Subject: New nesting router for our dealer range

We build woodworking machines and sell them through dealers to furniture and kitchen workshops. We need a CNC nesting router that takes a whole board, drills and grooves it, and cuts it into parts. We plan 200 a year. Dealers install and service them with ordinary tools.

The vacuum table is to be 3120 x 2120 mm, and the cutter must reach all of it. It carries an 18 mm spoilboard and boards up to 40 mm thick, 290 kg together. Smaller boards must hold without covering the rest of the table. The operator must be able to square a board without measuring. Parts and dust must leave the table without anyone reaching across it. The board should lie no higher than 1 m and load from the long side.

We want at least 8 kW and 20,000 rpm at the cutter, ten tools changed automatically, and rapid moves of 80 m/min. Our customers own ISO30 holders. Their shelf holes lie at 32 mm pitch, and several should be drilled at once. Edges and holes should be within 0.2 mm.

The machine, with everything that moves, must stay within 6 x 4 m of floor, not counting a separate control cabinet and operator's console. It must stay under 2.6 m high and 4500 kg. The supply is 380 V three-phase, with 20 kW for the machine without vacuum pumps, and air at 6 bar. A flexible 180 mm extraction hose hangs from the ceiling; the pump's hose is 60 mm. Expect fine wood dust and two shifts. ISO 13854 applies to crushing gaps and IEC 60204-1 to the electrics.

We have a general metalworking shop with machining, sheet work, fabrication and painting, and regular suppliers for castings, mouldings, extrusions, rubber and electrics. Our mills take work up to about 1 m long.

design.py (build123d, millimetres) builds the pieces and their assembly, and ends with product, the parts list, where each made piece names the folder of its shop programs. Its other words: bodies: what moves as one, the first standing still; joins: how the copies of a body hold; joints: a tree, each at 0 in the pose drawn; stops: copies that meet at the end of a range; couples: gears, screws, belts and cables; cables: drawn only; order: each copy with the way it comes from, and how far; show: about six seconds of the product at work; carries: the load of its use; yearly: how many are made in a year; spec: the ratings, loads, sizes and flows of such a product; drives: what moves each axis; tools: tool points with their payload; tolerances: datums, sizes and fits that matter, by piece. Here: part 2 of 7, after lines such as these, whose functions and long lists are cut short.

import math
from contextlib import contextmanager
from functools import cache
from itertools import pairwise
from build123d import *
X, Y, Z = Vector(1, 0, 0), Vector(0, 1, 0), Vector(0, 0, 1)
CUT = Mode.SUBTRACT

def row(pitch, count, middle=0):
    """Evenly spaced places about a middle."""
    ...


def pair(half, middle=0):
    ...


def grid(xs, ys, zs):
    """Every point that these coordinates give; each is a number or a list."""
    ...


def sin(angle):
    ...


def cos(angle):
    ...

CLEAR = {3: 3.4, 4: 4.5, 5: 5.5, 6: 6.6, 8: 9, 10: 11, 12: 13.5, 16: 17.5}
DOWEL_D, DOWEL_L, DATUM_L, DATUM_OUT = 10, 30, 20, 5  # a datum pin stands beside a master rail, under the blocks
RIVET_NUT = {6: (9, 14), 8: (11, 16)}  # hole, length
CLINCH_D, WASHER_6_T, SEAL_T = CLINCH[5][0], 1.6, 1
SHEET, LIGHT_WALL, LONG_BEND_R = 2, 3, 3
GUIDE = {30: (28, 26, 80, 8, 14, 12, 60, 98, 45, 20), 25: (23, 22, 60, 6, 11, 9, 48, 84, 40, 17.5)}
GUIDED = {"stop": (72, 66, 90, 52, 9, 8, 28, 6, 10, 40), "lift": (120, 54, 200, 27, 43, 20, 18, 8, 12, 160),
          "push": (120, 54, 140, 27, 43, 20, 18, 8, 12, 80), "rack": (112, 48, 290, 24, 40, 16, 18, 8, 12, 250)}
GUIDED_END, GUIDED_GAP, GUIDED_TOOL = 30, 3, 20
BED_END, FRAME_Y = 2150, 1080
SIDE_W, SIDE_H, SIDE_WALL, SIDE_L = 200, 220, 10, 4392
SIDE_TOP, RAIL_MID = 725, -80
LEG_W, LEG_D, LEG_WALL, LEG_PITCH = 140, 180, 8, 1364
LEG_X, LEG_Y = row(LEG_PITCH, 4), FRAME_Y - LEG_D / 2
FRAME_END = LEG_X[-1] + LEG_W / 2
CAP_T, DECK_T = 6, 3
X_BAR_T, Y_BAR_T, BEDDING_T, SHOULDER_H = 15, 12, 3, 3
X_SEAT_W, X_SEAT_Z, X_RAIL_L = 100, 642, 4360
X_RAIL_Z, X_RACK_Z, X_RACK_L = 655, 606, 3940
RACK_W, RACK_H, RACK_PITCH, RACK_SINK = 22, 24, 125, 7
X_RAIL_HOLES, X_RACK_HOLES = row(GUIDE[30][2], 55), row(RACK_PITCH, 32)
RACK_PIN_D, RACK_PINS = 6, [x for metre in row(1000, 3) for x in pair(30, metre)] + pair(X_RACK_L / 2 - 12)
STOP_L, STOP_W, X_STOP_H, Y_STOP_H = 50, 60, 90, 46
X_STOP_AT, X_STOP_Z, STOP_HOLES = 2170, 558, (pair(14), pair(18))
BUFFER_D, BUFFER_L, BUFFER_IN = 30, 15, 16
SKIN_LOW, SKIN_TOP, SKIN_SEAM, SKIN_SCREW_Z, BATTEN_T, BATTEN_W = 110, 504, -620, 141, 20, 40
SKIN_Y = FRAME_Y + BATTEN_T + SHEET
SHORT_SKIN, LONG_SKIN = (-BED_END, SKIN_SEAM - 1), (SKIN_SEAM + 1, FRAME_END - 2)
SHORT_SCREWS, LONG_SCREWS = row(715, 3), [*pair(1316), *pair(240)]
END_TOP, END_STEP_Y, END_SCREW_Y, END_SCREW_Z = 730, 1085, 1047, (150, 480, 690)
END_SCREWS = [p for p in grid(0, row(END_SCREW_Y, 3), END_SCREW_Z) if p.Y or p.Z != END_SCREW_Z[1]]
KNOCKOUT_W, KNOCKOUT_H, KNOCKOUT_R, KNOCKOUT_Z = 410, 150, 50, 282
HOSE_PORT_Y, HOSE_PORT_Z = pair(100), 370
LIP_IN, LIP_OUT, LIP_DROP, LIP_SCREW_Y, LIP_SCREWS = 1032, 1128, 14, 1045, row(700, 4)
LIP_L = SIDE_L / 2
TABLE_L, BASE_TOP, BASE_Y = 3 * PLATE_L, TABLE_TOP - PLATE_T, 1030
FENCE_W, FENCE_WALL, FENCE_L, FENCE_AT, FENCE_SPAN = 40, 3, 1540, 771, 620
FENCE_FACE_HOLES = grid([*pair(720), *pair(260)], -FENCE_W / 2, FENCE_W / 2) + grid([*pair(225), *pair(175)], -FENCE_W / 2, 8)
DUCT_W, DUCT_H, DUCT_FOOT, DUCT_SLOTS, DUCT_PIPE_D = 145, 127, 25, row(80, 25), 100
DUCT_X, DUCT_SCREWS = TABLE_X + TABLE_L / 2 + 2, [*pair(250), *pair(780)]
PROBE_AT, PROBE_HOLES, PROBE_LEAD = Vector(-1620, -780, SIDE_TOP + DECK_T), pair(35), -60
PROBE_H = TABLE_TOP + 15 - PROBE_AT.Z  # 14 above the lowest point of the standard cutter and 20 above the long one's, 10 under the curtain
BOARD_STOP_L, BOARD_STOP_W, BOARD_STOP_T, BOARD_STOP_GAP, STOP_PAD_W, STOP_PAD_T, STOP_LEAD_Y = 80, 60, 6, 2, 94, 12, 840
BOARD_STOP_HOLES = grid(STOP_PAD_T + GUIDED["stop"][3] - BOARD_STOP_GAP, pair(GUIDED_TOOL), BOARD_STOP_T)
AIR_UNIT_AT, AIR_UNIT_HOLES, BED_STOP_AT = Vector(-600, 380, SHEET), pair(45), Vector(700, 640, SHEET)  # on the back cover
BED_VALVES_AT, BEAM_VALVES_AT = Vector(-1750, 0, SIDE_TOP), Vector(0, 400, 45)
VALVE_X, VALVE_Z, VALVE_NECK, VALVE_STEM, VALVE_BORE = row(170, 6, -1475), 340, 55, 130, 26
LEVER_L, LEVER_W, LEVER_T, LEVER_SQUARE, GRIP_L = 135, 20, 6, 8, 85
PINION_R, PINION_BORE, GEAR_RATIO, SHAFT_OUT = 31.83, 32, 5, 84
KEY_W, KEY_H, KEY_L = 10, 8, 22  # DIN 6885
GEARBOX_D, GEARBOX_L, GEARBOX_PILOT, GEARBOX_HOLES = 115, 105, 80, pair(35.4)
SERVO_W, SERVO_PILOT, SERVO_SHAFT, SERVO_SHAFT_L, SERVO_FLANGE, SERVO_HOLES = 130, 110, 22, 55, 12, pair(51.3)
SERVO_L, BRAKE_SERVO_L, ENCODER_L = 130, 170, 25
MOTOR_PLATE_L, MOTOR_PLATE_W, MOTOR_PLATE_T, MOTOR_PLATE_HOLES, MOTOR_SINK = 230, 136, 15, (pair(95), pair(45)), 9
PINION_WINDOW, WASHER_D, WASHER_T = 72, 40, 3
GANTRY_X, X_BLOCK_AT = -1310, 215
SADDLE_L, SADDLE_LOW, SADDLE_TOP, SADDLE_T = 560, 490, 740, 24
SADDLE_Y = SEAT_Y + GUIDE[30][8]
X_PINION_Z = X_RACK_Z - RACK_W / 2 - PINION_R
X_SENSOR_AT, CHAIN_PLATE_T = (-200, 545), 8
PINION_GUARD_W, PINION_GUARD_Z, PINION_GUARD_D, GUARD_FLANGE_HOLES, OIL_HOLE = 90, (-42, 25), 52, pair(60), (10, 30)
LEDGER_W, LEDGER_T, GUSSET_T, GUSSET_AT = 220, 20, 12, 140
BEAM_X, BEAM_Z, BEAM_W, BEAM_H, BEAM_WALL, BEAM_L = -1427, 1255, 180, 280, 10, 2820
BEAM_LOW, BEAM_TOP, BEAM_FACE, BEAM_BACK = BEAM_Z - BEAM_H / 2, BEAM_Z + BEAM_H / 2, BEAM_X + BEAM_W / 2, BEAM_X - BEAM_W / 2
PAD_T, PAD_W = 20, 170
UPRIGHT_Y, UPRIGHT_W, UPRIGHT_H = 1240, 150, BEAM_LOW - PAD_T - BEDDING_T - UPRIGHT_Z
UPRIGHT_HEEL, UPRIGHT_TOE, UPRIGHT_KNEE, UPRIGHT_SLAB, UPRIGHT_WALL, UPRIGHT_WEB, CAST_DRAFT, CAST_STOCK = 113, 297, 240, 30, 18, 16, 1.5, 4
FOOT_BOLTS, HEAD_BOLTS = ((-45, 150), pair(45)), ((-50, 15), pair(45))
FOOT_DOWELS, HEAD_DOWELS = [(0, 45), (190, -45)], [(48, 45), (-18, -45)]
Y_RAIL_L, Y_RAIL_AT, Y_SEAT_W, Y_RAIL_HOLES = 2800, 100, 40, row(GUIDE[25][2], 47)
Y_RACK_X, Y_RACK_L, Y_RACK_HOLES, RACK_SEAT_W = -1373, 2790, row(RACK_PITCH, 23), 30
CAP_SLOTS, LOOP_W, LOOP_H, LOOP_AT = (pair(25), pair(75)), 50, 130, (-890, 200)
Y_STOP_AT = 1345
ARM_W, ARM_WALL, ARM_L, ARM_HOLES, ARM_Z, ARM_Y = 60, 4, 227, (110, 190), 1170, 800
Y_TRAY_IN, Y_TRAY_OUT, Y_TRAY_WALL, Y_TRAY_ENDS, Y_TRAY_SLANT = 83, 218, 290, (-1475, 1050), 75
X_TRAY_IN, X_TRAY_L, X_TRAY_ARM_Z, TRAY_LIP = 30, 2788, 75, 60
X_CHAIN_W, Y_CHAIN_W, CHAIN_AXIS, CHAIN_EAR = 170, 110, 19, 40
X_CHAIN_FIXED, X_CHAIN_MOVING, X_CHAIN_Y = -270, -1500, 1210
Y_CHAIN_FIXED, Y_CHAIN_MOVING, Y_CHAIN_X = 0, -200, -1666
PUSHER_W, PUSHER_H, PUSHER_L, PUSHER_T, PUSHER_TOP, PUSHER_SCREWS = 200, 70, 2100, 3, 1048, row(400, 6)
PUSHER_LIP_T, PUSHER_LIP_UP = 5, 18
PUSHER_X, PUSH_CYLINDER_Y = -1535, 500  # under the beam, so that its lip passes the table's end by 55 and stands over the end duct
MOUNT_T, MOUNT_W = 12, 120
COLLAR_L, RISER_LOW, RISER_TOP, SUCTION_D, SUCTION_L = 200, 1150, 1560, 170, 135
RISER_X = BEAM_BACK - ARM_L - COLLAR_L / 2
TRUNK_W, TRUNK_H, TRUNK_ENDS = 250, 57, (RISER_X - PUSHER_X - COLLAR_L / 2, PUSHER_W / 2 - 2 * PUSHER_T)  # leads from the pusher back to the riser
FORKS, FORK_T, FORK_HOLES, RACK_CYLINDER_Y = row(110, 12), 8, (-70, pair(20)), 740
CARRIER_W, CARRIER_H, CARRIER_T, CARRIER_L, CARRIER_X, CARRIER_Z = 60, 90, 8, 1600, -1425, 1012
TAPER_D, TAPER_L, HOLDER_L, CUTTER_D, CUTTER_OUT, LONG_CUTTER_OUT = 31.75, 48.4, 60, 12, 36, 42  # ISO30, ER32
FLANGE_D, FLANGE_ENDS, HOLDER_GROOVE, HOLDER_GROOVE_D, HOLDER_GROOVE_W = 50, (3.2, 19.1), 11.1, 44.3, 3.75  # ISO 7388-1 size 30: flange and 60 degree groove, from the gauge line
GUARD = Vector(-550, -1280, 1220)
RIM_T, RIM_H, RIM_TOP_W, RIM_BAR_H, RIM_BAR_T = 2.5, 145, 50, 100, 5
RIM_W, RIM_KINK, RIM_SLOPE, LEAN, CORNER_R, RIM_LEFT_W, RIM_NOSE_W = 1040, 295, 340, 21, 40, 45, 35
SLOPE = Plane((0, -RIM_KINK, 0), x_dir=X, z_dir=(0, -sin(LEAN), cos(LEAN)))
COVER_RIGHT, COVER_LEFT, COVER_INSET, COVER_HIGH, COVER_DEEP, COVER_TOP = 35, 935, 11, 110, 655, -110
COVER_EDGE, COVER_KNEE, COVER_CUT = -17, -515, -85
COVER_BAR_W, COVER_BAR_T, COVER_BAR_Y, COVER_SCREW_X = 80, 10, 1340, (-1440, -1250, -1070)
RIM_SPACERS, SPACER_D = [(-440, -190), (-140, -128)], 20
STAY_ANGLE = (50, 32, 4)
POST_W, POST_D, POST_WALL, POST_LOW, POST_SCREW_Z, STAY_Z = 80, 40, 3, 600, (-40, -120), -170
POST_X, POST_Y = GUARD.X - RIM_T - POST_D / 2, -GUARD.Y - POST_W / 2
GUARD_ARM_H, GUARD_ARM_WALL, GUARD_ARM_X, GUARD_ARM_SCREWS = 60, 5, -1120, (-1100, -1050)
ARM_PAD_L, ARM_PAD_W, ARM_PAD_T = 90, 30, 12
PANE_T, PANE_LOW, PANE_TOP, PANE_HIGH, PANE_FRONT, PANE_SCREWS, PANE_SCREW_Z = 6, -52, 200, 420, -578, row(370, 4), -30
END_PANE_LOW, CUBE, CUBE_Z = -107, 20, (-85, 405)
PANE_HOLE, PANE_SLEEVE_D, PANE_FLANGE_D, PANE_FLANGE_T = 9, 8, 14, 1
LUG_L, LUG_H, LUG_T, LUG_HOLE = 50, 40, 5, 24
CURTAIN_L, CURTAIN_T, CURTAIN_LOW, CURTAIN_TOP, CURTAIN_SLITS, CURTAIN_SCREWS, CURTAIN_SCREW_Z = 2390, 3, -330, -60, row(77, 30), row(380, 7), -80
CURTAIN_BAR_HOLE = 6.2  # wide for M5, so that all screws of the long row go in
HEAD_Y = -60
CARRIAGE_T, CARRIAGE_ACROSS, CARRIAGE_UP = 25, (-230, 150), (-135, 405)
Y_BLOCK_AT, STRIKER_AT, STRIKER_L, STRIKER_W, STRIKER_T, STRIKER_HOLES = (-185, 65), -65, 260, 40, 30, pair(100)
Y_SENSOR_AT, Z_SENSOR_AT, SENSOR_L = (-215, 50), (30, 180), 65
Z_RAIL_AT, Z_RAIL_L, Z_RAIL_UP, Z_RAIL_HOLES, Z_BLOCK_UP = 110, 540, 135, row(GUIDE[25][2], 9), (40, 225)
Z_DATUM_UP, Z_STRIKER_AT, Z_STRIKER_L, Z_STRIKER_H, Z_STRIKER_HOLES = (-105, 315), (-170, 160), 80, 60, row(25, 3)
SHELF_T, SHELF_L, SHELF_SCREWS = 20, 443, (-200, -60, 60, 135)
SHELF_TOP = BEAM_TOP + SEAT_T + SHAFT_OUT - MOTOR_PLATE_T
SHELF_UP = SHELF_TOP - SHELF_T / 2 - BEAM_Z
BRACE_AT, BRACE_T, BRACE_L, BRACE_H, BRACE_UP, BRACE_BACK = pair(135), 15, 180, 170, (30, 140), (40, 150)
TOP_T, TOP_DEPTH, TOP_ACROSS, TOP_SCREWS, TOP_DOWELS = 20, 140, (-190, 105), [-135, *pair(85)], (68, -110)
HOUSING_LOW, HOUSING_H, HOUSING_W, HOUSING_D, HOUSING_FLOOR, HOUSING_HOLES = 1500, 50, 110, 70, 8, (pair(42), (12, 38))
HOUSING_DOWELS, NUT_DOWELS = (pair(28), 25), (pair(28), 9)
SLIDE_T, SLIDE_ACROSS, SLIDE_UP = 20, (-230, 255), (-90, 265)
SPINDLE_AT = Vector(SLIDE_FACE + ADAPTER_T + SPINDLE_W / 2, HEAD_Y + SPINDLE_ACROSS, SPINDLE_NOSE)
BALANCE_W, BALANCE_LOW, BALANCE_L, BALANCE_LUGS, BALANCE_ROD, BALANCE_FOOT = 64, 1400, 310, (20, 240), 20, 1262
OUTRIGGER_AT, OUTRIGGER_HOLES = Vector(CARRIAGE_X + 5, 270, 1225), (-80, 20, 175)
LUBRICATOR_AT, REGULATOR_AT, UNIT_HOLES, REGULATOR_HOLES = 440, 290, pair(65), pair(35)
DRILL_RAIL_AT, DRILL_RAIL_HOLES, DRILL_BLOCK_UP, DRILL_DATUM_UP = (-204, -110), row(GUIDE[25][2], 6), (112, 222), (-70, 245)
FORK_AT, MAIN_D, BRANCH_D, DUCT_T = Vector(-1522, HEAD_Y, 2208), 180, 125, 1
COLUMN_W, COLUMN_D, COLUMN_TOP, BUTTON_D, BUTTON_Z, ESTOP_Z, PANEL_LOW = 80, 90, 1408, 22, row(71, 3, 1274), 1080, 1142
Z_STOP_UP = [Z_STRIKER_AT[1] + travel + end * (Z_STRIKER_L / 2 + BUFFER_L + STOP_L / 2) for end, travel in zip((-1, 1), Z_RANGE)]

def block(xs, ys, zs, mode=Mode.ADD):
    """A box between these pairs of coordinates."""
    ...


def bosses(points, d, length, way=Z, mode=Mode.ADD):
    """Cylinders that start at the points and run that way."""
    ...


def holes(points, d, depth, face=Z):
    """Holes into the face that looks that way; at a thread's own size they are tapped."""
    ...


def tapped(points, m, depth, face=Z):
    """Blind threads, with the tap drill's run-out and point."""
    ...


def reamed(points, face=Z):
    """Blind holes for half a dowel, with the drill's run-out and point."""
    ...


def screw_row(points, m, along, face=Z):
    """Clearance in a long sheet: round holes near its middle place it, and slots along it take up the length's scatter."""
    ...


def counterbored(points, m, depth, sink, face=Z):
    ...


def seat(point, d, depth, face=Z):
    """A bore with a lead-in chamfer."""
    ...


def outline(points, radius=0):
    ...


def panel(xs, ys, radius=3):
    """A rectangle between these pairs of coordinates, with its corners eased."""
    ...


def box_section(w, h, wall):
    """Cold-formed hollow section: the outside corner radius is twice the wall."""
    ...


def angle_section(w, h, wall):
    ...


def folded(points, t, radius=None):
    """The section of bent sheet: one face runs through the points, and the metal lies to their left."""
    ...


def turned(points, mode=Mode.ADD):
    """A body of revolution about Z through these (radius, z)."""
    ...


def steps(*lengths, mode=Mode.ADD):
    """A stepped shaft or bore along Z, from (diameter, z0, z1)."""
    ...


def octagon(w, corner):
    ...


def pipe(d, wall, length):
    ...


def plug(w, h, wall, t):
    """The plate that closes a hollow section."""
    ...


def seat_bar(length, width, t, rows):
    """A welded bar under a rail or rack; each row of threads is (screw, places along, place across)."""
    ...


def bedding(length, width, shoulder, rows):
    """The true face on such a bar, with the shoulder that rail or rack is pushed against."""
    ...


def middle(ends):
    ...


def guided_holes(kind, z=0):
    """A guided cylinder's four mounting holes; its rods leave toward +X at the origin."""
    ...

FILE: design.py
def make_lever_grip():
    with BuildPart() as part:
        block(pair(LEVER_W / 2 + 3), (-LEVER_L - 5, GRIP_L - LEVER_L - 5), (-3, LEVER_T + 3))
        fillet(part.edges(), 4)
        block(pair(LEVER_W / 2 - 0.3), (-LEVER_L, 0), (0.25, LEVER_T - 0.25), CUT)
    return part.part


def skin(ends, screws, valves=()):
    """A side skin about the middle of its face at floor level; its top flange rests on the ledge."""
    with BuildPart() as part:
        extrude(Plane.YZ * folded([(BATTEN_T, SKIN_TOP), (0, SKIN_TOP), (0, SKIN_LOW), (BATTEN_T, SKIN_LOW)], SHEET, LONG_BEND_R), (ends[1] - ends[0]) / 2, both=True)
        screw_row(grid(screws, 0, SKIN_SCREW_Z), 6, X, -Y)
        for x in valves:
            holes([(x - middle(ends), 0, VALVE_Z + 5)], 44, SHEET, -Y)
    return part.part


def make_valve_skin():
    return skin(SHORT_SKIN, SHORT_SCREWS, VALVE_X)


def make_short_skin():
    return skin(SHORT_SKIN, SHORT_SCREWS)


def make_long_skin():
    return skin(LONG_SKIN, LONG_SCREWS)


def make_end_cover():
    reach, relief = FRAME_END - BED_END, END_STEP_Y - 7
    with BuildPart() as part:
        for half, z0, z1 in ((SKIN_Y, SKIN_LOW, SKIN_TOP), (END_STEP_Y, SKIN_TOP + 4, END_TOP - 8)):
            extrude(Plane.XY.offset(z0) * folded([(reach, -half), (0, -half), (0, half), (reach, half)], SHEET, LONG_BEND_R), z1 - z0)
        extrude(Plane.XZ * folded([(0, SKIN_LOW), (0, END_TOP), (reach, END_TOP)], SHEET, LONG_BEND_R), relief, both=True)
        screw_row(END_SCREWS, 6, Y, X)
        with BuildSketch(Plane.YZ):
            with Locations((0, KNOCKOUT_Z)):
                RectangleRounded(KNOCKOUT_W, KNOCKOUT_H, KNOCKOUT_R)
                RectangleRounded(KNOCKOUT_W - 2 * SHEET, KNOCKOUT_H - 2 * SHEET, KNOCKOUT_R - SHEET, mode=CUT)
                with GridLocations(KNOCKOUT_W / 2, 0, 2, 1):
                    Rectangle(5, KNOCKOUT_H + 10, mode=CUT)
        extrude(amount=-SHEET, mode=CUT)
    return part.part


BACK_SCREWS = grid(row(END_SCREW_Y, 3), END_SCREW_Z[:2], SHEET)
AIR_UNIT_NUTS = grid([AIR_UNIT_AT.X + x for x in AIR_UNIT_HOLES], AIR_UNIT_AT.Y, 0)


def make_back_cover():
    notch = FRAME_Y - SIDE_W - 3
    with BuildPart() as part:
        extrude(outline([(-FRAME_Y, SKIN_LOW), (FRAME_Y, SKIN_LOW), (FRAME_Y, SKIN_TOP - 1), (notch, SKIN_TOP - 1), (notch, SIDE_TOP + DECK_T), (-notch, SIDE_TOP + DECK_T), (-notch, SKIN_TOP - 1), (-FRAME_Y, SKIN_TOP - 1)], 3), SHEET)
        screw_row(BACK_SCREWS, 6, X)
        holes(AIR_UNIT_NUTS, CLINCH_D, SHEET, -Z)
        holes([BED_STOP_AT], BUTTON_D + 0.5, SHEET)
        holes(grid([-y for y in HOSE_PORT_Y], HOSE_PORT_Z, SHEET), 120, SHEET)  # for the pump and duct hoses
    return part.part


def make_air_unit():
    with BuildPart() as part:
        extrude(panel(pair(55), pair(15)), 4)
        block(pair(35), pair(25), (4, 64))
        bosses([(0, -25, 36)], 44, 95, -Y)  # filter bowl
        bosses([(0, 25, 36)], 36, 45, Y)  # pressure knob
        steps((40, 64, 78))  # gauge
        block((20, 35), (25, 60), (22, 50))  # dump valve
        bosses([(-27, 25, 36)], 14, 35, Y)  # pressure switch
        holes(grid(AIR_UNIT_HOLES, 0, 4), CLEAR[5], 4)
    return part.part


def make_rail_lip():
    with BuildPart() as part:
        extrude(Plane.YZ * folded([(LIP_SCREW_Y - LIP_IN, SHEET), (LIP_SCREW_Y - LIP_OUT, SHEET), (LIP_SCREW_Y - LIP_OUT, -LIP_DROP)], SHEET), LIP_L / 2 - 0.5, both=True)
        screw_row(grid(LIP_SCREWS, 0, SHEET), 5, X)
    return part.part


DUCT_HOLES = grid(DUCT_W + DUCT_FOOT / 2 + 2, DUCT_SCREWS, SHEET)


def make_end_duct():
    """Draws off the dust that the pusher sweeps over the table's end."""
    with BuildPart() as part:
        extrude(Plane.XZ * folded([(DUCT_W + DUCT_FOOT, SHEET), (DUCT_W, SHEET), (DUCT_W, DUCT_H), (0, DUCT_H), (0, 0)], SHEET), BASE_Y, both=True)
        with BuildSketch(Plane.XY.offset(DUCT_H)):
            with Locations(*grid(DUCT_W / 2, DUCT_SLOTS, 0)):
                SlotOverall(90, 24, rotation=30)
        extrude(amount=-SHEET, mode=CUT)
        screw_row(DUCT_HOLES, 5, Y)
    return part.part


def make_duct_cap():
    with BuildPart() as part:
        with BuildSketch():
            add(panel((0, DUCT_W), (0, DUCT_H), 2 * SHEET))
            with Locations((DUCT_W * 0.6, 28)):
                SlotOverall(80, 38, mode=CUT)
        extrude(amount=SHEET)
    return part.part


FENCE_HOLES = [x for mid in pair(FENCE_SPAN) for x in pair(GUIDED_TOOL, mid)]


def make_locating_rail():
    with BuildPart() as part:
        block(pair(FENCE_L / 2), pair(FENCE_W / 2), (0, FENCE_W))
        block(pair(FENCE_L / 2), pair(FENCE_W / 2 - FENCE_WALL), (FENCE_WALL, FENCE_W - FENCE_WALL), CUT)
        holes(grid(FENCE_HOLES, 0, FENCE_W), 13, FENCE_WALL)
        holes(grid(FENCE_HOLES, 0, FENCE_WALL), CLEAR[6], FENCE_WALL)
        holes(FENCE_FACE_HOLES, CLEAR[4], FENCE_WALL, -Y)
    return part.part


def make_board_stop():
    """The board's end is pushed against its upright leg."""
    with BuildPart() as part:
        extrude(Plane.XZ * angle_section(BOARD_STOP_L, FENCE_W, BOARD_STOP_T), BOARD_STOP_W / 2, both=True)
        holes(BOARD_STOP_HOLES, CLEAR[6], BOARD_STOP_T)
    return part.part


def make_tool_probe():
    with BuildPart() as part:
        extrude(panel(pair(25), pair(45), 8), 8)
        steps((44, 8, PROBE_H - 12), (100, PROBE_H - 12, PROBE_H))
        holes(grid(0, PROBE_HOLES, 8), CLEAR[5], 8)
    return part.part


def stop_block(height, m):
    """Carries a rubber buffer on its +X face."""
    with BuildPart() as part:
        block(pair(STOP_L / 2), pair(STOP_W / 2), (0, height))
        holes(grid(*STOP_HOLES, height), CLEAR[m], height)
        tapped([(STOP_L / 2, 0, height - BUFFER_IN)], 8, 14, X)
    return part.part


def make_x_stop():
    return stop_block(X_STOP_H, 8)


def make_y_stop():
    return stop_block(Y_STOP_H, 6)


def make_buffer():
    with BuildPart() as part:
        turned([(0, -12), (4, -12), (4, 0), (BUFFER_D / 2, 0), (BUFFER_D / 2, BUFFER_L - 3), (BUFFER_D / 2 - 3, BUFFER_L), (0, BUFFER_L)])
    return part.part


# ======== Guides, racks, drives and cylinders, as sold

def rail_section(size, play=0):
    w, h = GUIDE[size][0] / 2 + play, GUIDE[size][1]
    side = [(w, 0), (w, 0.3 * h), (0.78 * w, 0.45 * h), (0.78 * w, 0.6 * h), (w, 0.75 * h), (w, h - 2), (w - 2, h + play)]
    return outline(side + [(-y, z) for y, z in side[::-1]])


def rail(size, length, places):
    _, height, _, m, sink_d, sink = GUIDE[size][:6]
    with BuildPart() as part:
        extrude(Plane.YZ * rail_section(size), length / 2, both=True)
        holes(grid(places, 0, height), CLEAR[m], height)
        holes(grid(places, 0, height), sink_d, sink)
    return part.part


def block_holes(size):
    return grid(pair(GUIDE[size][9]), pair(GUIDE[size][9]), GUIDE[size][8])


def guide_block(size):
    m, (width, length, height) = GUIDE[size][3], GUIDE[size][6:9]
    with BuildPart() as part:
        block(pair(length / 2 - 13), pair(width / 2), (6, height))
        block(pair(length / 2), pair(width / 2 - 1), (6, height - 3))  # end caps with their wipers
        extrude(Plane.YZ * rail_section(size, 0.05), length, both=True, mode=CUT)
        holes(block_holes(size), m, 1.5 * m)
    return part.part


def make_x_rail():
    return rail(30, X_RAIL_L, X_RAIL_HOLES)


def make_y_rail():
    return rail(25, Y_RAIL_L, Y_RAIL_HOLES)


def make_z_rail():
    return rail(25, Z_RAIL_L, Z_RAIL_HOLES)


def make_drill_rail():
    return rail(25, SLIDE_UP[1] - SLIDE_UP[0], DRILL_RAIL_HOLES)


def make_block_30():
    return guide_block(30)


def make_block_25():
    return guide_block(25)


def rack(length, places, pins=()):
    """Drawn up to its pitch line, without teeth"""
    with BuildPart() as part:
        block(pair(length / 2), pair(RACK_W / 2), (0, RACK_H))
        counterbored(grid(places, 0, RACK_H), 6, RACK_H, RACK_SINK)
        if pins:
            holes(grid(pins, 0, RACK_H), RACK_PIN_D, RACK_H)
    return part.part


def make_x_rack():
    return rack(X_RACK_L, X_RACK_HOLES, RACK_PINS)


def make_y_rack():
    return rack(Y_RACK_L, Y_RACK_HOLES)


PINION_LOW, KEY_LOW = 1 - SHAFT_OUT, PINION_BORE / 2 - 5


def make_pinion():
    """Drawn at its pitch circle, without teeth"""
    with BuildPart() as part:
        steps((2 * PINION_R - 0.2, 0, RACK_H))
        seat((0, 0, RACK_H), PINION_BORE, RACK_H)
        block((0, KEY_LOW + KEY_H + 0.3), pair(KEY_W / 2), (0, RACK_H), CUT)
    return part.part


def make_key():
    with BuildPart() as part:
        with BuildSketch(Plane.YZ):
            SlotOverall(KEY_L, KEY_W, rotation=90)
        extrude(amount=KEY_H)
    return part.part


def make_pinion_washer():
    with BuildPart() as part:
        steps((WASHER_D, 0, WASHER_T))
        holes([(0, 0, WASHER_T)], CLEAR[8], WASHER_T)
    return part.part


HUB_SCREW = Vector(16, 6, GEARBOX_L - 16)


def clamping_hub(screw, z0, z1):
    """A slit along +X, and the seat and thread of the M5 screw that draws it shut."""
    block((0, 40), pair(1), (z0, z1), CUT)
    bosses([screw], 9.5, 30, Y, CUT)
    holes([screw], CLEAR[5], screw.Y, Y)
    holes([screw], 5, 40, Y)


def make_gearbox():
    with BuildPart() as part:
        steps((GEARBOX_PILOT - 0.04, -6, 0), (GEARBOX_D, 0, GEARBOX_L - 30))
        extrude(Plane.XY.offset(GEARBOX_L - 30) * octagon(SERVO_W, 6), 30)
        steps((40.1, -6, 20), (80.1, 19.9, 40.1), (50.1, 40.1, 60), (54, 60, GEARBOX_L), mode=CUT)
        holes([HUB_SCREW + Y * SERVO_W / 2], 11, SERVO_W / 2, Y)  # the key reaches the hub's screw here
        seat((0, 0, GEARBOX_L), SERVO_PILOT, 6)
        holes(grid(GEARBOX_HOLES, GEARBOX_HOLES, 0), 8, 16, -Z)
        holes(grid(SERVO_HOLES, SERVO_HOLES, GEARBOX_L), 8, 20)
    return part.part


def make_gearbox_output():
    with BuildPart() as part:
        steps((PINION_BORE - 0.02, PINION_LOW + 0.5, PINION_LOW + RACK_H), (40, PINION_LOW + RACK_H, 20), (80, 20, 40))
        with BuildSketch(Plane.YZ.offset(KEY_LOW)):
            with Locations((0, PINION_LOW + RACK_H / 2)):
                SlotOverall(KEY_L, KEY_W, rotation=90)
        extrude(amount=KEY_H, mode=CUT)
        holes([(0, 0, PINION_LOW)], 8, 20, -Z)
    return part.part


def make_gearbox_input():
    with BuildPart() as part:
        steps((50, 40.2, GEARBOX_L - 8))
        seat((0, 0, GEARBOX_L - 8), SERVO_SHAFT, SERVO_SHAFT_L - 7)
        clamping_hub(HUB_SCREW, 70, GEARBOX_L)
    return part.part


def servo(length):
    with BuildPart() as part:
        steps((SERVO_PILOT - 0.04, -5, 0), (96, length, length + ENCODER_L))
        extrude(octagon(SERVO_W, 6), SERVO_FLANGE)
        extrude(octagon(SERVO_W - 2, 38), length)
        bosses(grid(0, 0, length - 25), 30, SERVO_W / 2 + 22, X)  # keyed power socket
        bosses(grid(0, 0, length + ENCODER_L / 2), 20, SERVO_W / 2 + 10, X)  # keyed encoder socket
        steps((SERVO_SHAFT + 0.1, -5, length), (70.6, 24.9, length - 34.9), mode=CUT)
        holes(grid(SERVO_HOLES, SERVO_HOLES, SERVO_FLANGE), CLEAR[8], SERVO_FLANGE)
    return part.part


def rotor(length):
    with BuildPart() as part:
        steps((SERVO_SHAFT, -SERVO_SHAFT_L, length - 2), (70, 25, length - 35))
        chamfer(part.edges().sort_by(Axis.Z)[0], 1)
    return part.part


def make_servo():
    return servo(SERVO_L)


def make_servo_rotor():
    return rotor(SERVO_L)


def make_brake_servo():
    return servo(BRAKE_SERVO_L)


def make_brake_servo_rotor():
    return rotor(BRAKE_SERVO_L)


def make_motor_plate():
    """Its slots set the pinion's mesh."""
    with BuildPart() as part:
        with BuildSketch():
            add(panel(pair(MOTOR_PLATE_L / 2), pair(MOTOR_PLATE_W / 2), 8))
            with Locations(*grid(*MOTOR_PLATE_HOLES, 0)):
                SlotCenterToCenter(4, CLEAR[10], rotation=90, mode=CUT)
        extrude(amount=-MOTOR_PLATE_T)
        seat((0, 0, 0), GEARBOX_PILOT, MOTOR_PLATE_T)
        counterbored(grid(GEARBOX_HOLES, GEARBOX_HOLES, -MOTOR_PLATE_T), 8, MOTOR_PLATE_T, MOTOR_SINK, -Z)
    return part.part


def guided_body(kind):
    width, depth, length, axis, guide_at, guide_d, _, m, _, _ = GUIDED[kind]
    with BuildPart() as part:
        block((-length, 0), pair(width / 2), (0, depth))
        chamfer(part.edges().filter_by(Axis.X), 2)
        holes(grid(0, pair(guide_at), axis), guide_d + 0.1, length - 4, X)
        holes(grid(0, 0, axis), 0.75 * guide_d + 0.1, length - 4, X)
        counterbored(guided_holes(kind, depth), m, depth, m + 1)
    return part.part


def plate_holes(kind):
    """The two threads in a guided cylinder's moving plate."""
    return grid(GUIDED_GAP + GUIDED[kind][8], pair(GUIDED_TOOL), GUIDED[kind][3])


def guided_rods(kind):
    width, depth, length, axis, guide_at, guide_d, _, m, plate, _ = GUIDED[kind]
    with BuildPart() as part:
        block((GUIDED_GAP, GUIDED_GAP + plate), pair(width / 2 - 1), pair(depth - axis - 2, axis))
        bosses(grid(GUIDED_GAP, pair(guide_at), axis), guide_d, length - 2, -X)
        bosses(grid(GUIDED_GAP, 0, axis), 0.75 * guide_d, length - 2, -X)
        holes(plate_holes(kind), m, plate, X)
    return part.part


def make_stop_cylinder():
    return guided_body("stop")


def make_stop_rods():
    return guided_rods("stop")


def make_lift_cylinder():
    return guided_body("lift")


def make_lift_rods():
    return guided_rods("lift")


def make_push_cylinder():
    return guided_body("push")


def make_push_rods():
    return guided_rods("push")


def make_rack_cylinder():
    return guided_body("rack")


def make_rack_rods():
    return guided_rods("rack")


def make_home_sensor():
    with BuildPart() as part:
        steps((12, 0, SENSOR_L), (10, SENSOR_L, SENSOR_L + 8))
    return part.part


def chain_holes(width, z=0):
    return grid(-CHAIN_EAR, pair(width / 3), z)


def chain_end(width):
    """The bracket link at either end of an energy chain; the chain leaves toward +X."""
    with BuildPart() as part:
        block(pair(25), pair(width / 2 + 6), (0, 2 * CHAIN_AXIS))
        block((-CHAIN_EAR - 12, 0), pair(width / 2), (0, 4))
        block(pair(25), pair(width / 2), (4, 2 * CHAIN_AXIS - 4), CUT)
        holes(chain_holes(width, 4), CLEAR[5], 4)
    return part.part


def make_x_chain_end():
    return chain_end(X_CHAIN_W)


def make_y_chain_end():
    return chain_end(Y_CHAIN_W)


# ======== Gantry

X_BLOCK_SCREWS = [p + X * x for x in pair(X_BLOCK_AT) for p in grid(pair(GUIDE[30][9]), pair(GUIDE[30][9]), SADDLE_T)]


def make_saddle():
    pinion = Vector(0, X_PINION_Z - X_RAIL_Z, SADDLE_T)
    with BuildPart() as part:
        extrude(panel(pair(SADDLE_L / 2), (SADDLE_LOW - X_RAIL_Z, SADDLE_TOP - X_RAIL_Z)), SADDLE_T)
        holes(X_BLOCK_SCREWS, CLEAR[8], SADDLE_T)
        holes([pinion], PINION_WINDOW, SADDLE_T)
        holes([pinion + p for p in grid(*MOTOR_PLATE_HOLES, 0)], 10, SADDLE_T)
        holes(grid(pair(X_SENSOR_AT[0]), X_SENSOR_AT[1] - X_RAIL_Z, SADDLE_T), 12, SADDLE_T)
    return part.part


def make_saddle_shelf():
    upright = Vector(BEAM_X - GANTRY_X, UPRIGHT_Y - SADDLE_Y, LEDGER_T / 2)
    with BuildPart() as part:
        extrude(panel(pair(SADDLE_L / 2), (0, LEDGER_W), 5), LEDGER_T / 2, both=True)
        holes([upright + p for p in grid(*FOOT_BOLTS, 0)], CLEAR[12], LEDGER_T)
        holes([upright + p for p in FOOT_DOWELS], DOWEL_D, LEDGER_T)
        holes([upright + (x, -y) for x, y in FOOT_DOWELS], DOWEL_D, LEDGER_T)
        holes(grid([x - GANTRY_X for x in GUARD_ARM_SCREWS], POST_Y - SADDLE_Y, LEDGER_T / 2), CLEAR[10], LEDGER_T)
        holes(grid([x - GANTRY_X for x in COVER_SCREW_X], COVER_BAR_Y - SADDLE_Y, LEDGER_T / 2), 8, LEDGER_T)
    return part.part


def make_saddle_rib():
    reach, drop = LEDGER_W - SADDLE_T - 40, SADDLE_TOP - SADDLE_LOW - 10
    with BuildPart() as part:
        extrude(outline([(0, 0), (0, -drop), (25, -drop), (reach, -25), (reach, 0)]), GUSSET_T / 2, both=True)
    return part.part


def make_pinion_guard():
    """Keeps fingers out of the mesh from behind the pinion and from both sides."""
    (left, right), (low, top) = pair(PINION_GUARD_W / 2), PINION_GUARD_Z
    with BuildPart() as part:
        extrude(folded([(left, top), (left, low), (right, low), (right, top)], SHEET), PINION_GUARD_D)
        holes([(right, *OIL_HOLE)], CLEAR[4], PINION_GUARD_W, X)  # for the oil line, from either side
    return part.part


def make_guard_flange():
    """Hangs the Y pinion's guard under the shelf."""
    with BuildPart() as part:
        extrude(panel(pair(70), pair(48), 6), DECK_T)
        holes([(0, 0, DECK_T)], PINION_WINDOW, DECK_T)
        holes(grid(GUARD_FLANGE_HOLES, 0, DECK_T), CLEAR[5], DECK_T)
    return part.part


def make_chain_plate():
    with BuildPart() as part:
        extrude(panel((-45, 65), pair(X_CHAIN_W / 2 + 8)), CHAIN_PLATE_T)
        holes([(-p.X, p.Y, CHAIN_PLATE_T) for p in chain_holes(X_CHAIN_W)], 5, CHAIN_PLATE_T)
    return part.part


def upright_casting():
    """As it leaves the sand: an I-section parted at its web, with stock on foot and head."""
    half, top = BEAM_W / 2, UPRIGHT_H + CAST_STOCK
    profile = [(-UPRIGHT_HEEL, -CAST_STOCK), (UPRIGHT_TOE, -CAST_STOCK), (UPRIGHT_TOE, UPRIGHT_SLAB), (half, UPRIGHT_KNEE + 10), (half, top), (-half, top), (-half, 2.5 * UPRIGHT_SLAB), (-UPRIGHT_HEEL, UPRIGHT_SLAB)]
    pockets = [panel(pair(half - UPRIGHT_WALL), (UPRIGHT_SLAB, UPRIGHT_H - UPRIGHT_SLAB), 12),
               outline([(half + 2, UPRIGHT_SLAB), (UPRIGHT_TOE - 30, UPRIGHT_SLAB), (half + 2, UPRIGHT_KNEE - 22)], 12)]
    with BuildPart() as part:
        extrude(Plane.XZ * outline(profile, 4), UPRIGHT_W / 2, both=True, taper=CAST_DRAFT)
        for pocket in pockets:
            for side in (-1, 1):
                with BuildPart(mode=CUT) as hollow:
                    extrude(Plane.XZ.offset(side * UPRIGHT_W / 2) * pocket, (UPRIGHT_W - UPRIGHT_WEB) / 2, dir=Y * side, taper=CAST_DRAFT)
                    fillet(hollow.faces().sort_by(Axis.Y)[-1 if side > 0 else 0].edges(), 5)
    return part.part


def make_upright():
    with BuildPart() as part:
        add(upright_casting())
        split(bisect_by=Plane.XY)
        split(bisect_by=Plane.XY.offset(UPRIGHT_H), keep=Keep.BOTTOM)
        holes(grid(*FOOT_BOLTS, 0), 12, UPRIGHT_SLAB + 4, -Z)
        holes(grid(*HEAD_BOLTS, UPRIGHT_H), 12, UPRIGHT_SLAB + 4)
        holes([(*p, 0) for p in FOOT_DOWELS], DOWEL_D, UPRIGHT_SLAB + 4, -Z)
        holes([(*p, UPRIGHT_H) for p in HEAD_DOWELS], DOWEL_D, UPRIGHT_SLAB + 4)
    return part.part


BEAM_BOLTS = [p + Y * y for y in pair(UPRIGHT_Y) for p in grid(*HEAD_BOLTS, BEAM_WALL - BEAM_H / 2)]


def make_beam():
    with BuildPart() as part:
        extrude(Plane.XZ * box_section(BEAM_W, BEAM_H, BEAM_WALL), BEAM_L / 2, both=True)
        holes(BEAM_BOLTS, CLEAR[12], BEAM_WALL)
        holes([p + Z * (BEAM_H - BEAM_WALL) for p in BEAM_BOLTS], 24, BEAM_WALL)  # for screws and driver
        holes([BEAM_VALVES_AT + p for p in grid(-BEAM_W / 2, UNIT_HOLES, 0)], 6, BEAM_WALL, -X)
        holes([p + Y * y for y in pair(Y_STOP_AT) for p in grid(BEAM_W / 2, *STOP_HOLES)], 6, BEAM_WALL, X)
    return part.part


def make_beam_cap():
    with BuildPart() as part:
        add(plug(BEAM_W, BEAM_H, BEAM_WALL, CAP_T))
        with BuildSketch():
            with Locations(*grid(*CAP_SLOTS, 0)):
                SlotOverall(28, 9)
        extrude(amount=CAP_T, mode=CUT)
    return part.part


def make_beam_pad():
    with BuildPart() as part:
        extrude(panel(pair(BEAM_W / 2), pair(PAD_W / 2), 5), PAD_T)
        holes(grid(*HEAD_BOLTS, PAD_T), CLEAR[12], PAD_T)
        holes([(*p, PAD_T) for p in HEAD_DOWELS], DOWEL_D, PAD_T)
    return part.part


def make_head_bedding():
    """The beam is lowered into it wet, and held level and square to the X rails until it has set."""
    with BuildPart() as part:
        extrude(panel(pair(BEAM_W / 2 - 6), pair(UPRIGHT_W / 2 - 2), 5), BEDDING_T)
        holes(grid(*HEAD_BOLTS, BEDDING_T), CLEAR[12], BEDDING_T)
        holes([(*p, BEDDING_T) for p in HEAD_DOWELS], DOWEL_D, BEDDING_T)
    return part.part


def make_y_seat():
    return seat_bar(Y_RAIL_L, Y_SEAT_W, Y_BAR_T, [(6, Y_RAIL_HOLES, 0)])


def make_y_bedding():
    return bedding(Y_RAIL_L, Y_SEAT_W, (-Y_SEAT_W / 2, -GUIDE[25][0] / 2), [(6, Y_RAIL_HOLES, 0)])


def make_rack_seat():
    return seat_bar(Y_RACK_L, RACK_SEAT_W, Y_BAR_T, [(6, Y_RACK_HOLES, 0)])


def make_rack_bedding():
    return bedding(Y_RACK_L, RACK_SEAT_W, (-RACK_SEAT_W / 2, -RACK_W / 2), [(6, Y_RACK_HOLES, 0)])


def make_tray_arm():
    with BuildPart() as part:
        extrude(Plane.YZ * box_section(ARM_W, ARM_W, ARM_WALL), ARM_L)
        holes(grid(ARM_HOLES, 0, ARM_W / 2), RIVET_NUT[6][0], ARM_WALL)
    return part.part


X_TRAY_HOLES = grid(row(LEG_PITCH, 3), ARM_HOLES, SHEET)
Y_TRAY_HOLES = grid([-x for x in ARM_HOLES], (-ARM_Y, ARM_Y), SHEET)
X_TRAY_NUTS = [p + (X_CHAIN_FIXED - LEG_X[2], X_CHAIN_Y - FRAME_Y) for p in chain_holes(X_CHAIN_W)]
Y_TRAY_NUTS = [Vector(Y_CHAIN_X - BEAM_BACK + p.Y, Y_CHAIN_FIXED - p.X) for p in chain_holes(Y_CHAIN_W)]


def make_x_tray():
    with BuildPart() as part:
        extrude(Plane.YZ * folded([(X_TRAY_IN, TRAY_LIP), (X_TRAY_IN, 0), (ARM_L + 4, 0), (ARM_L + 4, TRAY_LIP)], SHEET, LONG_BEND_R), X_TRAY_L / 2, both=True)
        holes(X_TRAY_HOLES, CLEAR[6], SHEET)
        holes(X_TRAY_NUTS, CLINCH_D, SHEET, -Z)
    return part.part


def make_y_tray():
    near, far = Y_TRAY_ENDS
    knee = Y_TRAY_WALL - 100
    with BuildPart() as part:
        extrude(Plane.XZ * folded([(-Y_TRAY_OUT, Y_TRAY_WALL), (-Y_TRAY_OUT, 0), (-Y_TRAY_IN, 0), (-Y_TRAY_IN, TRAY_LIP)], SHEET, LONG_BEND_R), -near, both=True)
        side = outline([(near + Y_TRAY_SLANT, -1), (far, -1), (far, knee), (far - Y_TRAY_SLANT, Y_TRAY_WALL), (near + 1, Y_TRAY_WALL), (near + Y_TRAY_SLANT, knee)])
        extrude(Plane.YZ * side, -Y_TRAY_OUT - 1, mode=Mode.INTERSECT)
        holes(Y_TRAY_HOLES, CLEAR[6], SHEET)
        holes(Y_TRAY_NUTS, CLINCH_D, SHEET, -Z)
    return part.part


def make_tray_loop():
    with BuildPart() as part:
        with BuildSketch():
            add(panel(pair(LOOP_W / 2), (0, LOOP_H - LOOP_W / 2), 0))
            with Locations((0, LOOP_H - LOOP_W / 2)):
                Circle(LOOP_W / 2)
                Circle(LOOP_W / 4, mode=CUT)
        extrude(amount=DECK_T)
    return part.part


def cylinder_mount(kind, front, back=0):
    with BuildPart() as part:
        extrude(panel((-GUIDED[kind][2] - back, front), pair(MOUNT_W / 2), 5), -MOUNT_T)
        holes(guided_holes(kind), 8, MOUNT_T)
    return part.part


def make_pusher_mount():
    return cylinder_mount("push", 0, 40)


def make_rack_mount():
    return cylinder_mount("rack", 40)

def make_riser_collar():
    with BuildPart() as part:
        extrude(panel(pair(COLLAR_L / 2), pair(MAIN_D / 2 + 15), 10), CAP_T)
        holes([(0, 0, CAP_T)], MAIN_D + 0.4, CAP_T)
    return part.part


def make_riser():
    return pipe(MAIN_D, SHEET, RISER_TOP - RISER_LOW)


PUSHER_HOLES = grid(BEAM_BACK - MOUNT_T - GUIDED["push"][3] - PUSHER_X, [y for mid in pair(PUSH_CYLINDER_Y) for y in pair(GUIDED_TOOL, mid)], -PUSHER_T)
PUSHER_NUTS = grid(PUSHER_W / 2 - PUSHER_T, PUSHER_SCREWS, PUSHER_LIP_UP - PUSHER_H)


def make_pusher():
    half = PUSHER_W / 2
    with BuildPart() as part:
        extrude(Plane.XZ * folded([(half, -PUSHER_H), (half, 0), (-half, 0), (-half, -PUSHER_H)], PUSHER_T), PUSHER_L / 2, both=True)
        holes([(0, HEAD_Y, 0)], SUCTION_D - 10, PUSHER_T)
        holes(PUSHER_HOLES, CLEAR[8], PUSHER_T, -Z)
        holes(PUSHER_NUTS, CLINCH_D, PUSHER_T, -X)
    return part.part


def make_pusher_cap():
    with BuildPart() as part:
        extrude(panel(pair(PUSHER_W / 2), (-PUSHER_H, 0), 2 * PUSHER_T), PUSHER_T / 2, both=True)
    return part.part


def make_trunk_floor():
    with BuildPart() as part:
        extrude(panel(TRUNK_ENDS, pair(TRUNK_W / 2)), PUSHER_T)
        holes([(0, 0, PUSHER_T)], SUCTION_D - 10, PUSHER_T)
    return part.part


def make_trunk():
    half = TRUNK_W / 2
    with BuildPart() as part:
        extrude(Plane.YZ.offset(TRUNK_ENDS[0] + PUSHER_T) * folded([(half, 0), (half, TRUNK_H), (-half, TRUNK_H), (-half, 0)], PUSHER_T), TRUNK_ENDS[1] - TRUNK_ENDS[0] - 2 * PUSHER_T)
        holes([(RISER_X - PUSHER_X, 0, TRUNK_H)], SUCTION_D - 10, PUSHER_T)
    return part.part


def make_trunk_cap():
    with BuildPart() as part:
        extrude(panel(pair(TRUNK_W / 2), (0, TRUNK_H), PUSHER_T), PUSHER_T)
    return part.part


def make_suction_pipe():
    return pipe(SUCTION_D, SHEET, SUCTION_L)


def make_pusher_lip():
    with BuildPart() as part:
        extrude(panel(pair(PUSHER_L / 2), (-33, 14)), PUSHER_LIP_T)
        holes(grid(PUSHER_SCREWS, 0, PUSHER_LIP_T), CLEAR[5], PUSHER_LIP_T)
    return part.part


HOLDER_X = SPINDLE_AT.X - GUIDED["rack"][9]
CARRIER_HOLES = grid(CARRIER_T, [y for mid in pair(RACK_CYLINDER_Y) for y in pair(GUIDED_TOOL, mid)], BEAM_LOW - MOUNT_T - GUIDED["rack"][3] - CARRIER_Z)


def make_tool_carrier():
    with BuildPart() as part:
        extrude(Plane.XZ * angle_section(CARRIER_W, CARRIER_H, CARRIER_T), CARRIER_L / 2, both=True)
        holes(CARRIER_HOLES, CLEAR[8], CARRIER_T, X)
        holes(grid(HOLDER_X + FORK_HOLES[0] - CARRIER_X, [y + dy for y in FORKS for dy in FORK_HOLES[1]], CARRIER_T), 6, CARRIER_T)
    return part.part


def grooved_flange(height, play=0):
    """Half the section of a holder's flange about the middle of its V groove, as (radius, z)."""
    rim, root = FLANGE_D / 2 + play, HOLDER_GROOVE_D / 2 + play
    side = [(root, HOLDER_GROOVE_W / 2), (rim, HOLDER_GROOVE_W / 2 + (rim - root) * sin(30) / cos(30)), (rim, height), (0, height)]
    return [(r, -z) for r, z in side[::-1]] + side


def make_tool_fork():
    """A V rib enters the holder's groove; the arms spring over it, and the mouth flares as a lead-in."""
    pinch = 0.7
    mouth, throat = HOLDER_GROOVE_D / 2 - pinch, grooved_flange(FORK_T, -pinch)
    with BuildPart() as part:
        with BuildSketch():
            add(outline([(-84, -32), (-40, -32), (-25, -30), (18, -30), (18, 30), (-25, 30), (-40, 32), (-84, 32)], 2))
            add(outline([(10, -mouth + 1), (19, -mouth - 5), (19, mouth + 5), (10, mouth - 1)]), mode=CUT)
            with Locations((-30, 0)):
                SlotOverall(50, 36, mode=CUT)
        extrude(amount=FORK_T / 2, both=True)
        turned(grooved_flange(FORK_T, 0.05), CUT)
        extrude(Plane.YZ * outline(throat[1:-1] + [(-y, z) for y, z in throat[-2:0:-1]]), 19, dir=X, mode=CUT)
        holes(grid(*FORK_HOLES, FORK_T / 2), CLEAR[6], FORK_T)
    return part.part


TAPER_TIP = TAPER_D - TAPER_L * 7 / 24


def make_tool_holder():
    with BuildPart() as part:
        turned([(0, 0), (TAPER_D / 2, 0), (TAPER_TIP / 2, TAPER_L), (0, TAPER_L)])
        steps((9, TAPER_L, TAPER_L + 19), (13, TAPER_L + 19, TAPER_L + 24))  # pull stud
        steps((TAPER_D, -FLANGE_ENDS[0], 0), (40, -37, -FLANGE_ENDS[1]), (50, -HOLDER_L, -37))
        turned([(r, min(z - HOLDER_GROOVE, -FLANGE_ENDS[0])) for r, z in grooved_flange(FLANGE_ENDS[1] - HOLDER_GROOVE)])
        seat((0, 0, -HOLDER_L), CUTTER_D, 35, -Z)
    return part.part


def fluted(d, shank, cutting, hand=1, plain=6):
    """A two-edged bit along -Z; its shank runs up from the origin. Seen from there it cuts clockwise, or with hand -1 the other way."""
    with BuildPart() as part:
        turned([(0, shank), (d / 2 - 0.5, shank), (d / 2, shank - 0.5), (d / 2, 1 - cutting), (d / 2 - 2, -cutting), (0, -cutting)])
        for side in (-1, 1):
            block((side * 0.8, side * d), (0, -hand * side * d), (-cutting, -plain), CUT)
    return part.part


def make_cutter():
    return fluted(CUTTER_D, 35, CUTTER_OUT)


def make_long_cutter():
    """Cuts through 40 mm boards, and skims the table plates."""
    return fluted(CUTTER_D, 35, LONG_CUTTER_OUT, plain=1)


# ======== Guard

def make_guard_arm():
    with BuildPart() as part:
        extrude(Plane.YZ * box_section(POST_W, GUARD_ARM_H, GUARD_ARM_WALL), POST_X - POST_D / 2 - GUARD_ARM_X)
        holes(grid([x - GUARD_ARM_X for x in GUARD_ARM_SCREWS], 0, -GUARD_ARM_H / 2), CLEAR[10], GUARD_ARM_WALL, -Z)
    return part.part


def make_arm_pad():
    with BuildPart() as part:
        block((0, ARM_PAD_L), pair(ARM_PAD_W / 2), (0, ARM_PAD_T))
        holes(grid([x - GUARD_ARM_X for x in GUARD_ARM_SCREWS], 0, ARM_PAD_T), 10, ARM_PAD_T)
    return part.part


STAY_SCREW = Vector(-16, -STAY_ANGLE[2], STAY_Z)
RIM_NUTS, STAY_NUT = grid(POST_D / 2, 0, POST_SCREW_Z), Vector(GUARD.X + STAY_SCREW.X - POST_X, -POST_W / 2, STAY_Z)


def make_guard_post():
    with BuildPart() as part:
        extrude(Plane.XY.offset(-6) * box_section(POST_D, POST_W, POST_WALL), POST_LOW - GUARD.Z + 6)
        holes(RIM_NUTS, RIVET_NUT[6][0], POST_WALL, X)
        holes([STAY_NUT], RIVET_NUT[6][0], POST_WALL, -Y)
    return part.part


def make_front_rim():
    with BuildPart() as part:
        extrude(Plane.XZ * folded([(0, -RIM_H), (0, 0), (-RIM_TOP_W, 0)], RIM_T), -GUARD.Y, both=True)
        holes(grid(0, pair(POST_Y), POST_SCREW_Z), CLEAR[6], RIM_T, X)
    return part.part


def make_rim_bar():
    with BuildPart() as part:
        block((0, RIM_BAR_T), pair(GUARD.Y), (-RIM_T - RIM_BAR_H, -RIM_T))
        holes(grid(0, [y + dy for y in pair(GUARD.Y / 2) for dy in PANE_SCREWS], PANE_SCREW_Z), 5, RIM_BAR_T, -X)
        holes(grid(0, CURTAIN_SCREWS, CURTAIN_SCREW_Z), 5, RIM_BAR_T, -X)
    return part.part


def make_long_pane():
    with BuildPart() as part:
        extrude(panel(pair(-GUARD.Y / 2 - 0.5), (PANE_LOW, PANE_TOP)), PANE_T)  # in two lengths
        holes(grid(PANE_SCREWS, PANE_SCREW_Z, PANE_T), PANE_HOLE, PANE_T)
    return part.part


def make_pane_sleeve():
    """Takes its screw's force, so that the polycarbonate is held without being crushed."""
    with BuildPart() as part:
        steps((PANE_SLEEVE_D, -PANE_T, 0), (PANE_FLANGE_D, 0, PANE_FLANGE_T))
        holes([(0, 0, PANE_FLANGE_T)], 5.3, PANE_T + PANE_FLANGE_T)
    return part.part


def make_curtain():
    with BuildPart() as part:
        with BuildSketch():
            add(panel(pair(CURTAIN_L / 2), (CURTAIN_LOW, CURTAIN_TOP)))
            with Locations(*grid(CURTAIN_SLITS, CURTAIN_LOW, 0)):
                SlotOverall(2 * (CURTAIN_TOP - CURTAIN_LOW - 60), CURTAIN_T, rotation=90, mode=CUT)
        extrude(amount=CURTAIN_T)
        holes(grid(CURTAIN_SCREWS, CURTAIN_SCREW_Z, CURTAIN_T), CLEAR[5], CURTAIN_T)
    return part.part


def make_curtain_bar():
    with BuildPart() as part:
        block(pair(CURTAIN_L / 2), pair(12.5), (0, 3))
        holes(grid(CURTAIN_SCREWS, 0, 3), CURTAIN_BAR_HOLE, 3)
    return part.part


def sloped(along, above):
    """(y, z) of a point given along and above the rim's sloping top."""
    point = SLOPE.from_local_coords((0, along, above))
    return point.Y, point.Z


def kink(depth):
    """(y, z) where the rim's slope meets its level part, at that depth under its top."""
    return -RIM_KINK + depth * sin(LEAN / 2) / cos(LEAN / 2), -depth


def wrapped(left, right, nose, t, side):
    """A leaning front with two upright sides and rolled corners, trimmed to a side view."""
    with BuildPart() as part:
        extrude(SLOPE * folded([(-left, 900), (-left, -nose), (-right, -nose), (-right, 900)], t, CORNER_R - t), 900, both=True)
        extrude(Plane.YZ.offset(1) * side, -left - 2, mode=Mode.INTERSECT)
    return part.part


def make_end_rim():
    with BuildSketch() as side:
        Polygon(sloped(-RIM_SLOPE - 5, -RIM_H), kink(RIM_H), (-1, -RIM_H), (-1, -RIM_T), kink(RIM_T), sloped(-RIM_SLOPE - 5, -RIM_T), align=None)
        fillet(side.vertices().sort_by_distance((*kink(RIM_T), 0))[0], RIM_T)
    return wrapped(RIM_W, 0, RIM_SLOPE, RIM_T, side.sketch)


def make_rim_top():
    with BuildPart() as part:
        extrude(Plane.YZ * folded([(-1, 0), kink(0), sloped(-RIM_SLOPE, 0)], RIM_T), -RIM_W)
        fillet(part.edges().filter_by(Axis((0, 0, 0), SLOPE.z_dir)).sort_by(Axis.Y)[:2], CORNER_R)
        extrude(SLOPE * panel((RIM_LEFT_W - RIM_W, -RIM_TOP_W), (RIM_NOSE_W - RIM_SLOPE, 900), 0), 300, both=True, mode=CUT)
    return part.part


def spacer(length, ends=(Z,)):
    """A round spacer, tapped M6 at these ends; with none, it is drilled through."""
    with BuildPart() as part:
        steps((SPACER_D, 0, length))
        for end in ends:
            tapped([(0, 0, length * (1 + end.Z) / 2)], 6, 12, end)
        if not ends:
            holes([(0, 0, length)], CLEAR[6], length)
    return part.part


def make_short_rim_spacer():
    return spacer(COVER_RIGHT - RIM_T)


def make_long_rim_spacer():
    return spacer(RIM_W - COVER_LEFT - RIM_T)


def make_drive_cover():
    nose = RIM_SLOPE - COVER_INSET
    heel = sloped(CORNER_R + 6 - nose, -COVER_DEEP)
    shoulder = sloped((COVER_TOP + COVER_HIGH * cos(LEAN)) / sin(LEAN), -COVER_HIGH)
    side = outline([sloped(-nose - 5, -COVER_DEEP), heel, (COVER_CUT, heel[1]), (COVER_EDGE, COVER_KNEE), (COVER_EDGE, COVER_TOP), shoulder, sloped(-nose - 5, -COVER_HIGH)])
    with BuildPart() as part:
        add(wrapped(COVER_LEFT, COVER_RIGHT, nose, SHEET, side))
        block(pair(10, -COVER_LEFT), (COVER_CUT, 0), (heel[1], 0), CUT)
        holes([(-COVER_RIGHT, *p) for p in RIM_SPACERS], CLEAR[6], COVER_LEFT, X)
    return part.part


def make_cover_bar():
    with BuildPart() as part:
        block((SHEET - COVER_LEFT, -COVER_RIGHT - SHEET), (20 - COVER_BAR_W, 20), (0, COVER_BAR_T))
        holes(grid([x - GUARD.X for x in COVER_SCREW_X], 0, COVER_BAR_T), CLEAR[8], COVER_BAR_T)
    return part.part


def make_cover_stay():
    with BuildPart() as part:
        extrude(angle_section(*STAY_ANGLE), 15, both=True)
        holes([(STAY_ANGLE[2], COVER_RIGHT + STAY_SCREW.X, 0)], CLEAR[6], STAY_ANGLE[2], X)
    return part.part


def make_pane_lug():
    with BuildPart() as part:
        extrude(panel(pair(LUG_L / 2), (-LUG_H, 0), 2), LUG_T)
        holes([(0, -LUG_HOLE, LUG_T)], 5, LUG_T)
    return part.part


# Each lug: (y, z) of its welded edge, its lean, and (y, z) of its screw
LUGS = [(sloped(v, -RIM_T), LEAN, sloped(v, -RIM_T - LUG_HOLE)) for v in (-240, -60)] + [((y, -RIM_T), 0, (y, -RIM_T - LUG_HOLE)) for y in (-220, -40)]
CUBE_SCREWS = [(PANE_FRONT + CUBE / 2 + 3, z) for z in CUBE_Z]


def side_pane(upper, lugs):
    foot = (PANE_FRONT, PANE_LOW - (kink(-PANE_LOW)[0] - PANE_FRONT) * sin(LEAN) / cos(LEAN))
    with BuildPart() as part:
        extrude(outline([foot, kink(-PANE_LOW), (upper[0][0], PANE_LOW), *upper, (PANE_FRONT, PANE_HIGH)], 5), PANE_T)
        holes([(*p, PANE_T) for p in [lug[2] for lug in lugs] + CUBE_SCREWS], PANE_HOLE, PANE_T)
    return part.part


def make_right_pane():
    return side_pane([(-1, PANE_TOP), (-20, PANE_TOP), (-230, PANE_HIGH)], LUGS)


def make_left_pane():
    return side_pane([(-180, PANE_TOP - 25), (-470, PANE_TOP - 25), (-525, PANE_HIGH)], LUGS[:3])


END_PANE_X = (RIM_LEFT_W - RIM_W, -RIM_TOP_W)
CUBE_X = (END_PANE_X[0] + PANE_T + CUBE / 2, END_PANE_X[1] - PANE_T - CUBE / 2)


def make_end_pane():
    with BuildPart() as part:
        extrude(panel(END_PANE_X, (END_PANE_LOW, PANE_HIGH)), PANE_T)
        holes(grid(CUBE_X, [z - 10 for z in CUBE_Z], PANE_T), PANE_HOLE, PANE_T)
    return part.part


def make_pane_corner():
    with BuildPart() as part:
        block(pair(CUBE / 2), (0, CUBE + 5), (-20, 10))
        holes([(CUBE / 2, CUBE / 2 + 3, 0)], 5, CUBE, X)
        holes([(0, 0, -10)], 5, CUBE + 5, -Y)
    return part.part


# ======== Carriage and slide

def square_of(places, z):
    """The screws of size 25 blocks at these places."""
    return [p + (q.X, q.Y) for p in grid(*places, z) for q in block_holes(25)]


Y_BLOCK_SCREWS = square_of((Y_BLOCK_AT, pair(Y_RAIL_AT)), CARRIAGE_T)
SHELF_HOLES = grid(SHELF_SCREWS, SHELF_UP, CARRIAGE_T)
BRACE_HOLES = grid(BRACE_AT, [SHELF_TOP - BEAM_Z + up for up in BRACE_UP], CARRIAGE_T)
DATUM_OFF = (GUIDE[25][0] + DOWEL_D) / 2
Z_DATUMS, HOUSING_PINS = grid(Z_RAIL_AT + DATUM_OFF, Z_DATUM_UP, CARRIAGE_T), grid(HOUSING_DOWELS[0], HOUSING_LOW - BEAM_Z + HOUSING_DOWELS[1], CARRIAGE_T)
TOP_PINS = grid(TOP_DOWELS, CARRIAGE_UP[1], CARRIAGE_T / 2)


def make_carriage():
    with BuildPart() as part:
        extrude(panel(CARRIAGE_ACROSS, CARRIAGE_UP), CARRIAGE_T)
        counterbored(Y_BLOCK_SCREWS, 6, CARRIAGE_T, 7)
        counterbored(SHELF_HOLES + BRACE_HOLES, 8, CARRIAGE_T, 9)
        holes(grid(pair(Z_RAIL_AT), [Z_RAIL_UP + up for up in Z_RAIL_HOLES], CARRIAGE_T), 6, CARRIAGE_T)
        holes(grid(HOUSING_HOLES[0], [HOUSING_LOW - BEAM_Z + up for up in HOUSING_HOLES[1]], CARRIAGE_T), 8, CARRIAGE_T)
        holes(grid([STRIKER_AT + x for x in STRIKER_HOLES], 0, CARRIAGE_T), 8, CARRIAGE_T)
        holes([(*Y_SENSOR_AT, CARRIAGE_T), (*Z_SENSOR_AT, CARRIAGE_T)], 12, CARRIAGE_T)
        holes([p + (Z_STRIKER_AT[0], up) for up in Z_STOP_UP for p in grid(*STOP_HOLES[::-1], CARRIAGE_T)], 6, CARRIAGE_T)
        holes(Z_DATUMS + HOUSING_PINS, DOWEL_D, CARRIAGE_T)
        reamed(TOP_PINS, Y)
        tapped(grid(TOP_SCREWS, CARRIAGE_UP[1], CARRIAGE_T / 2), 8, 18, Y)
        tapped(grid(CARRIAGE_ACROSS[0], [BALANCE_LOW - BEAM_Z + up for up in BALANCE_LUGS], CARRIAGE_T / 2), 8, 18, -X)
        tapped(grid(CARRIAGE_ACROSS[1], OUTRIGGER_HOLES, CARRIAGE_T / 2), 8, 20, X)
    return part.part
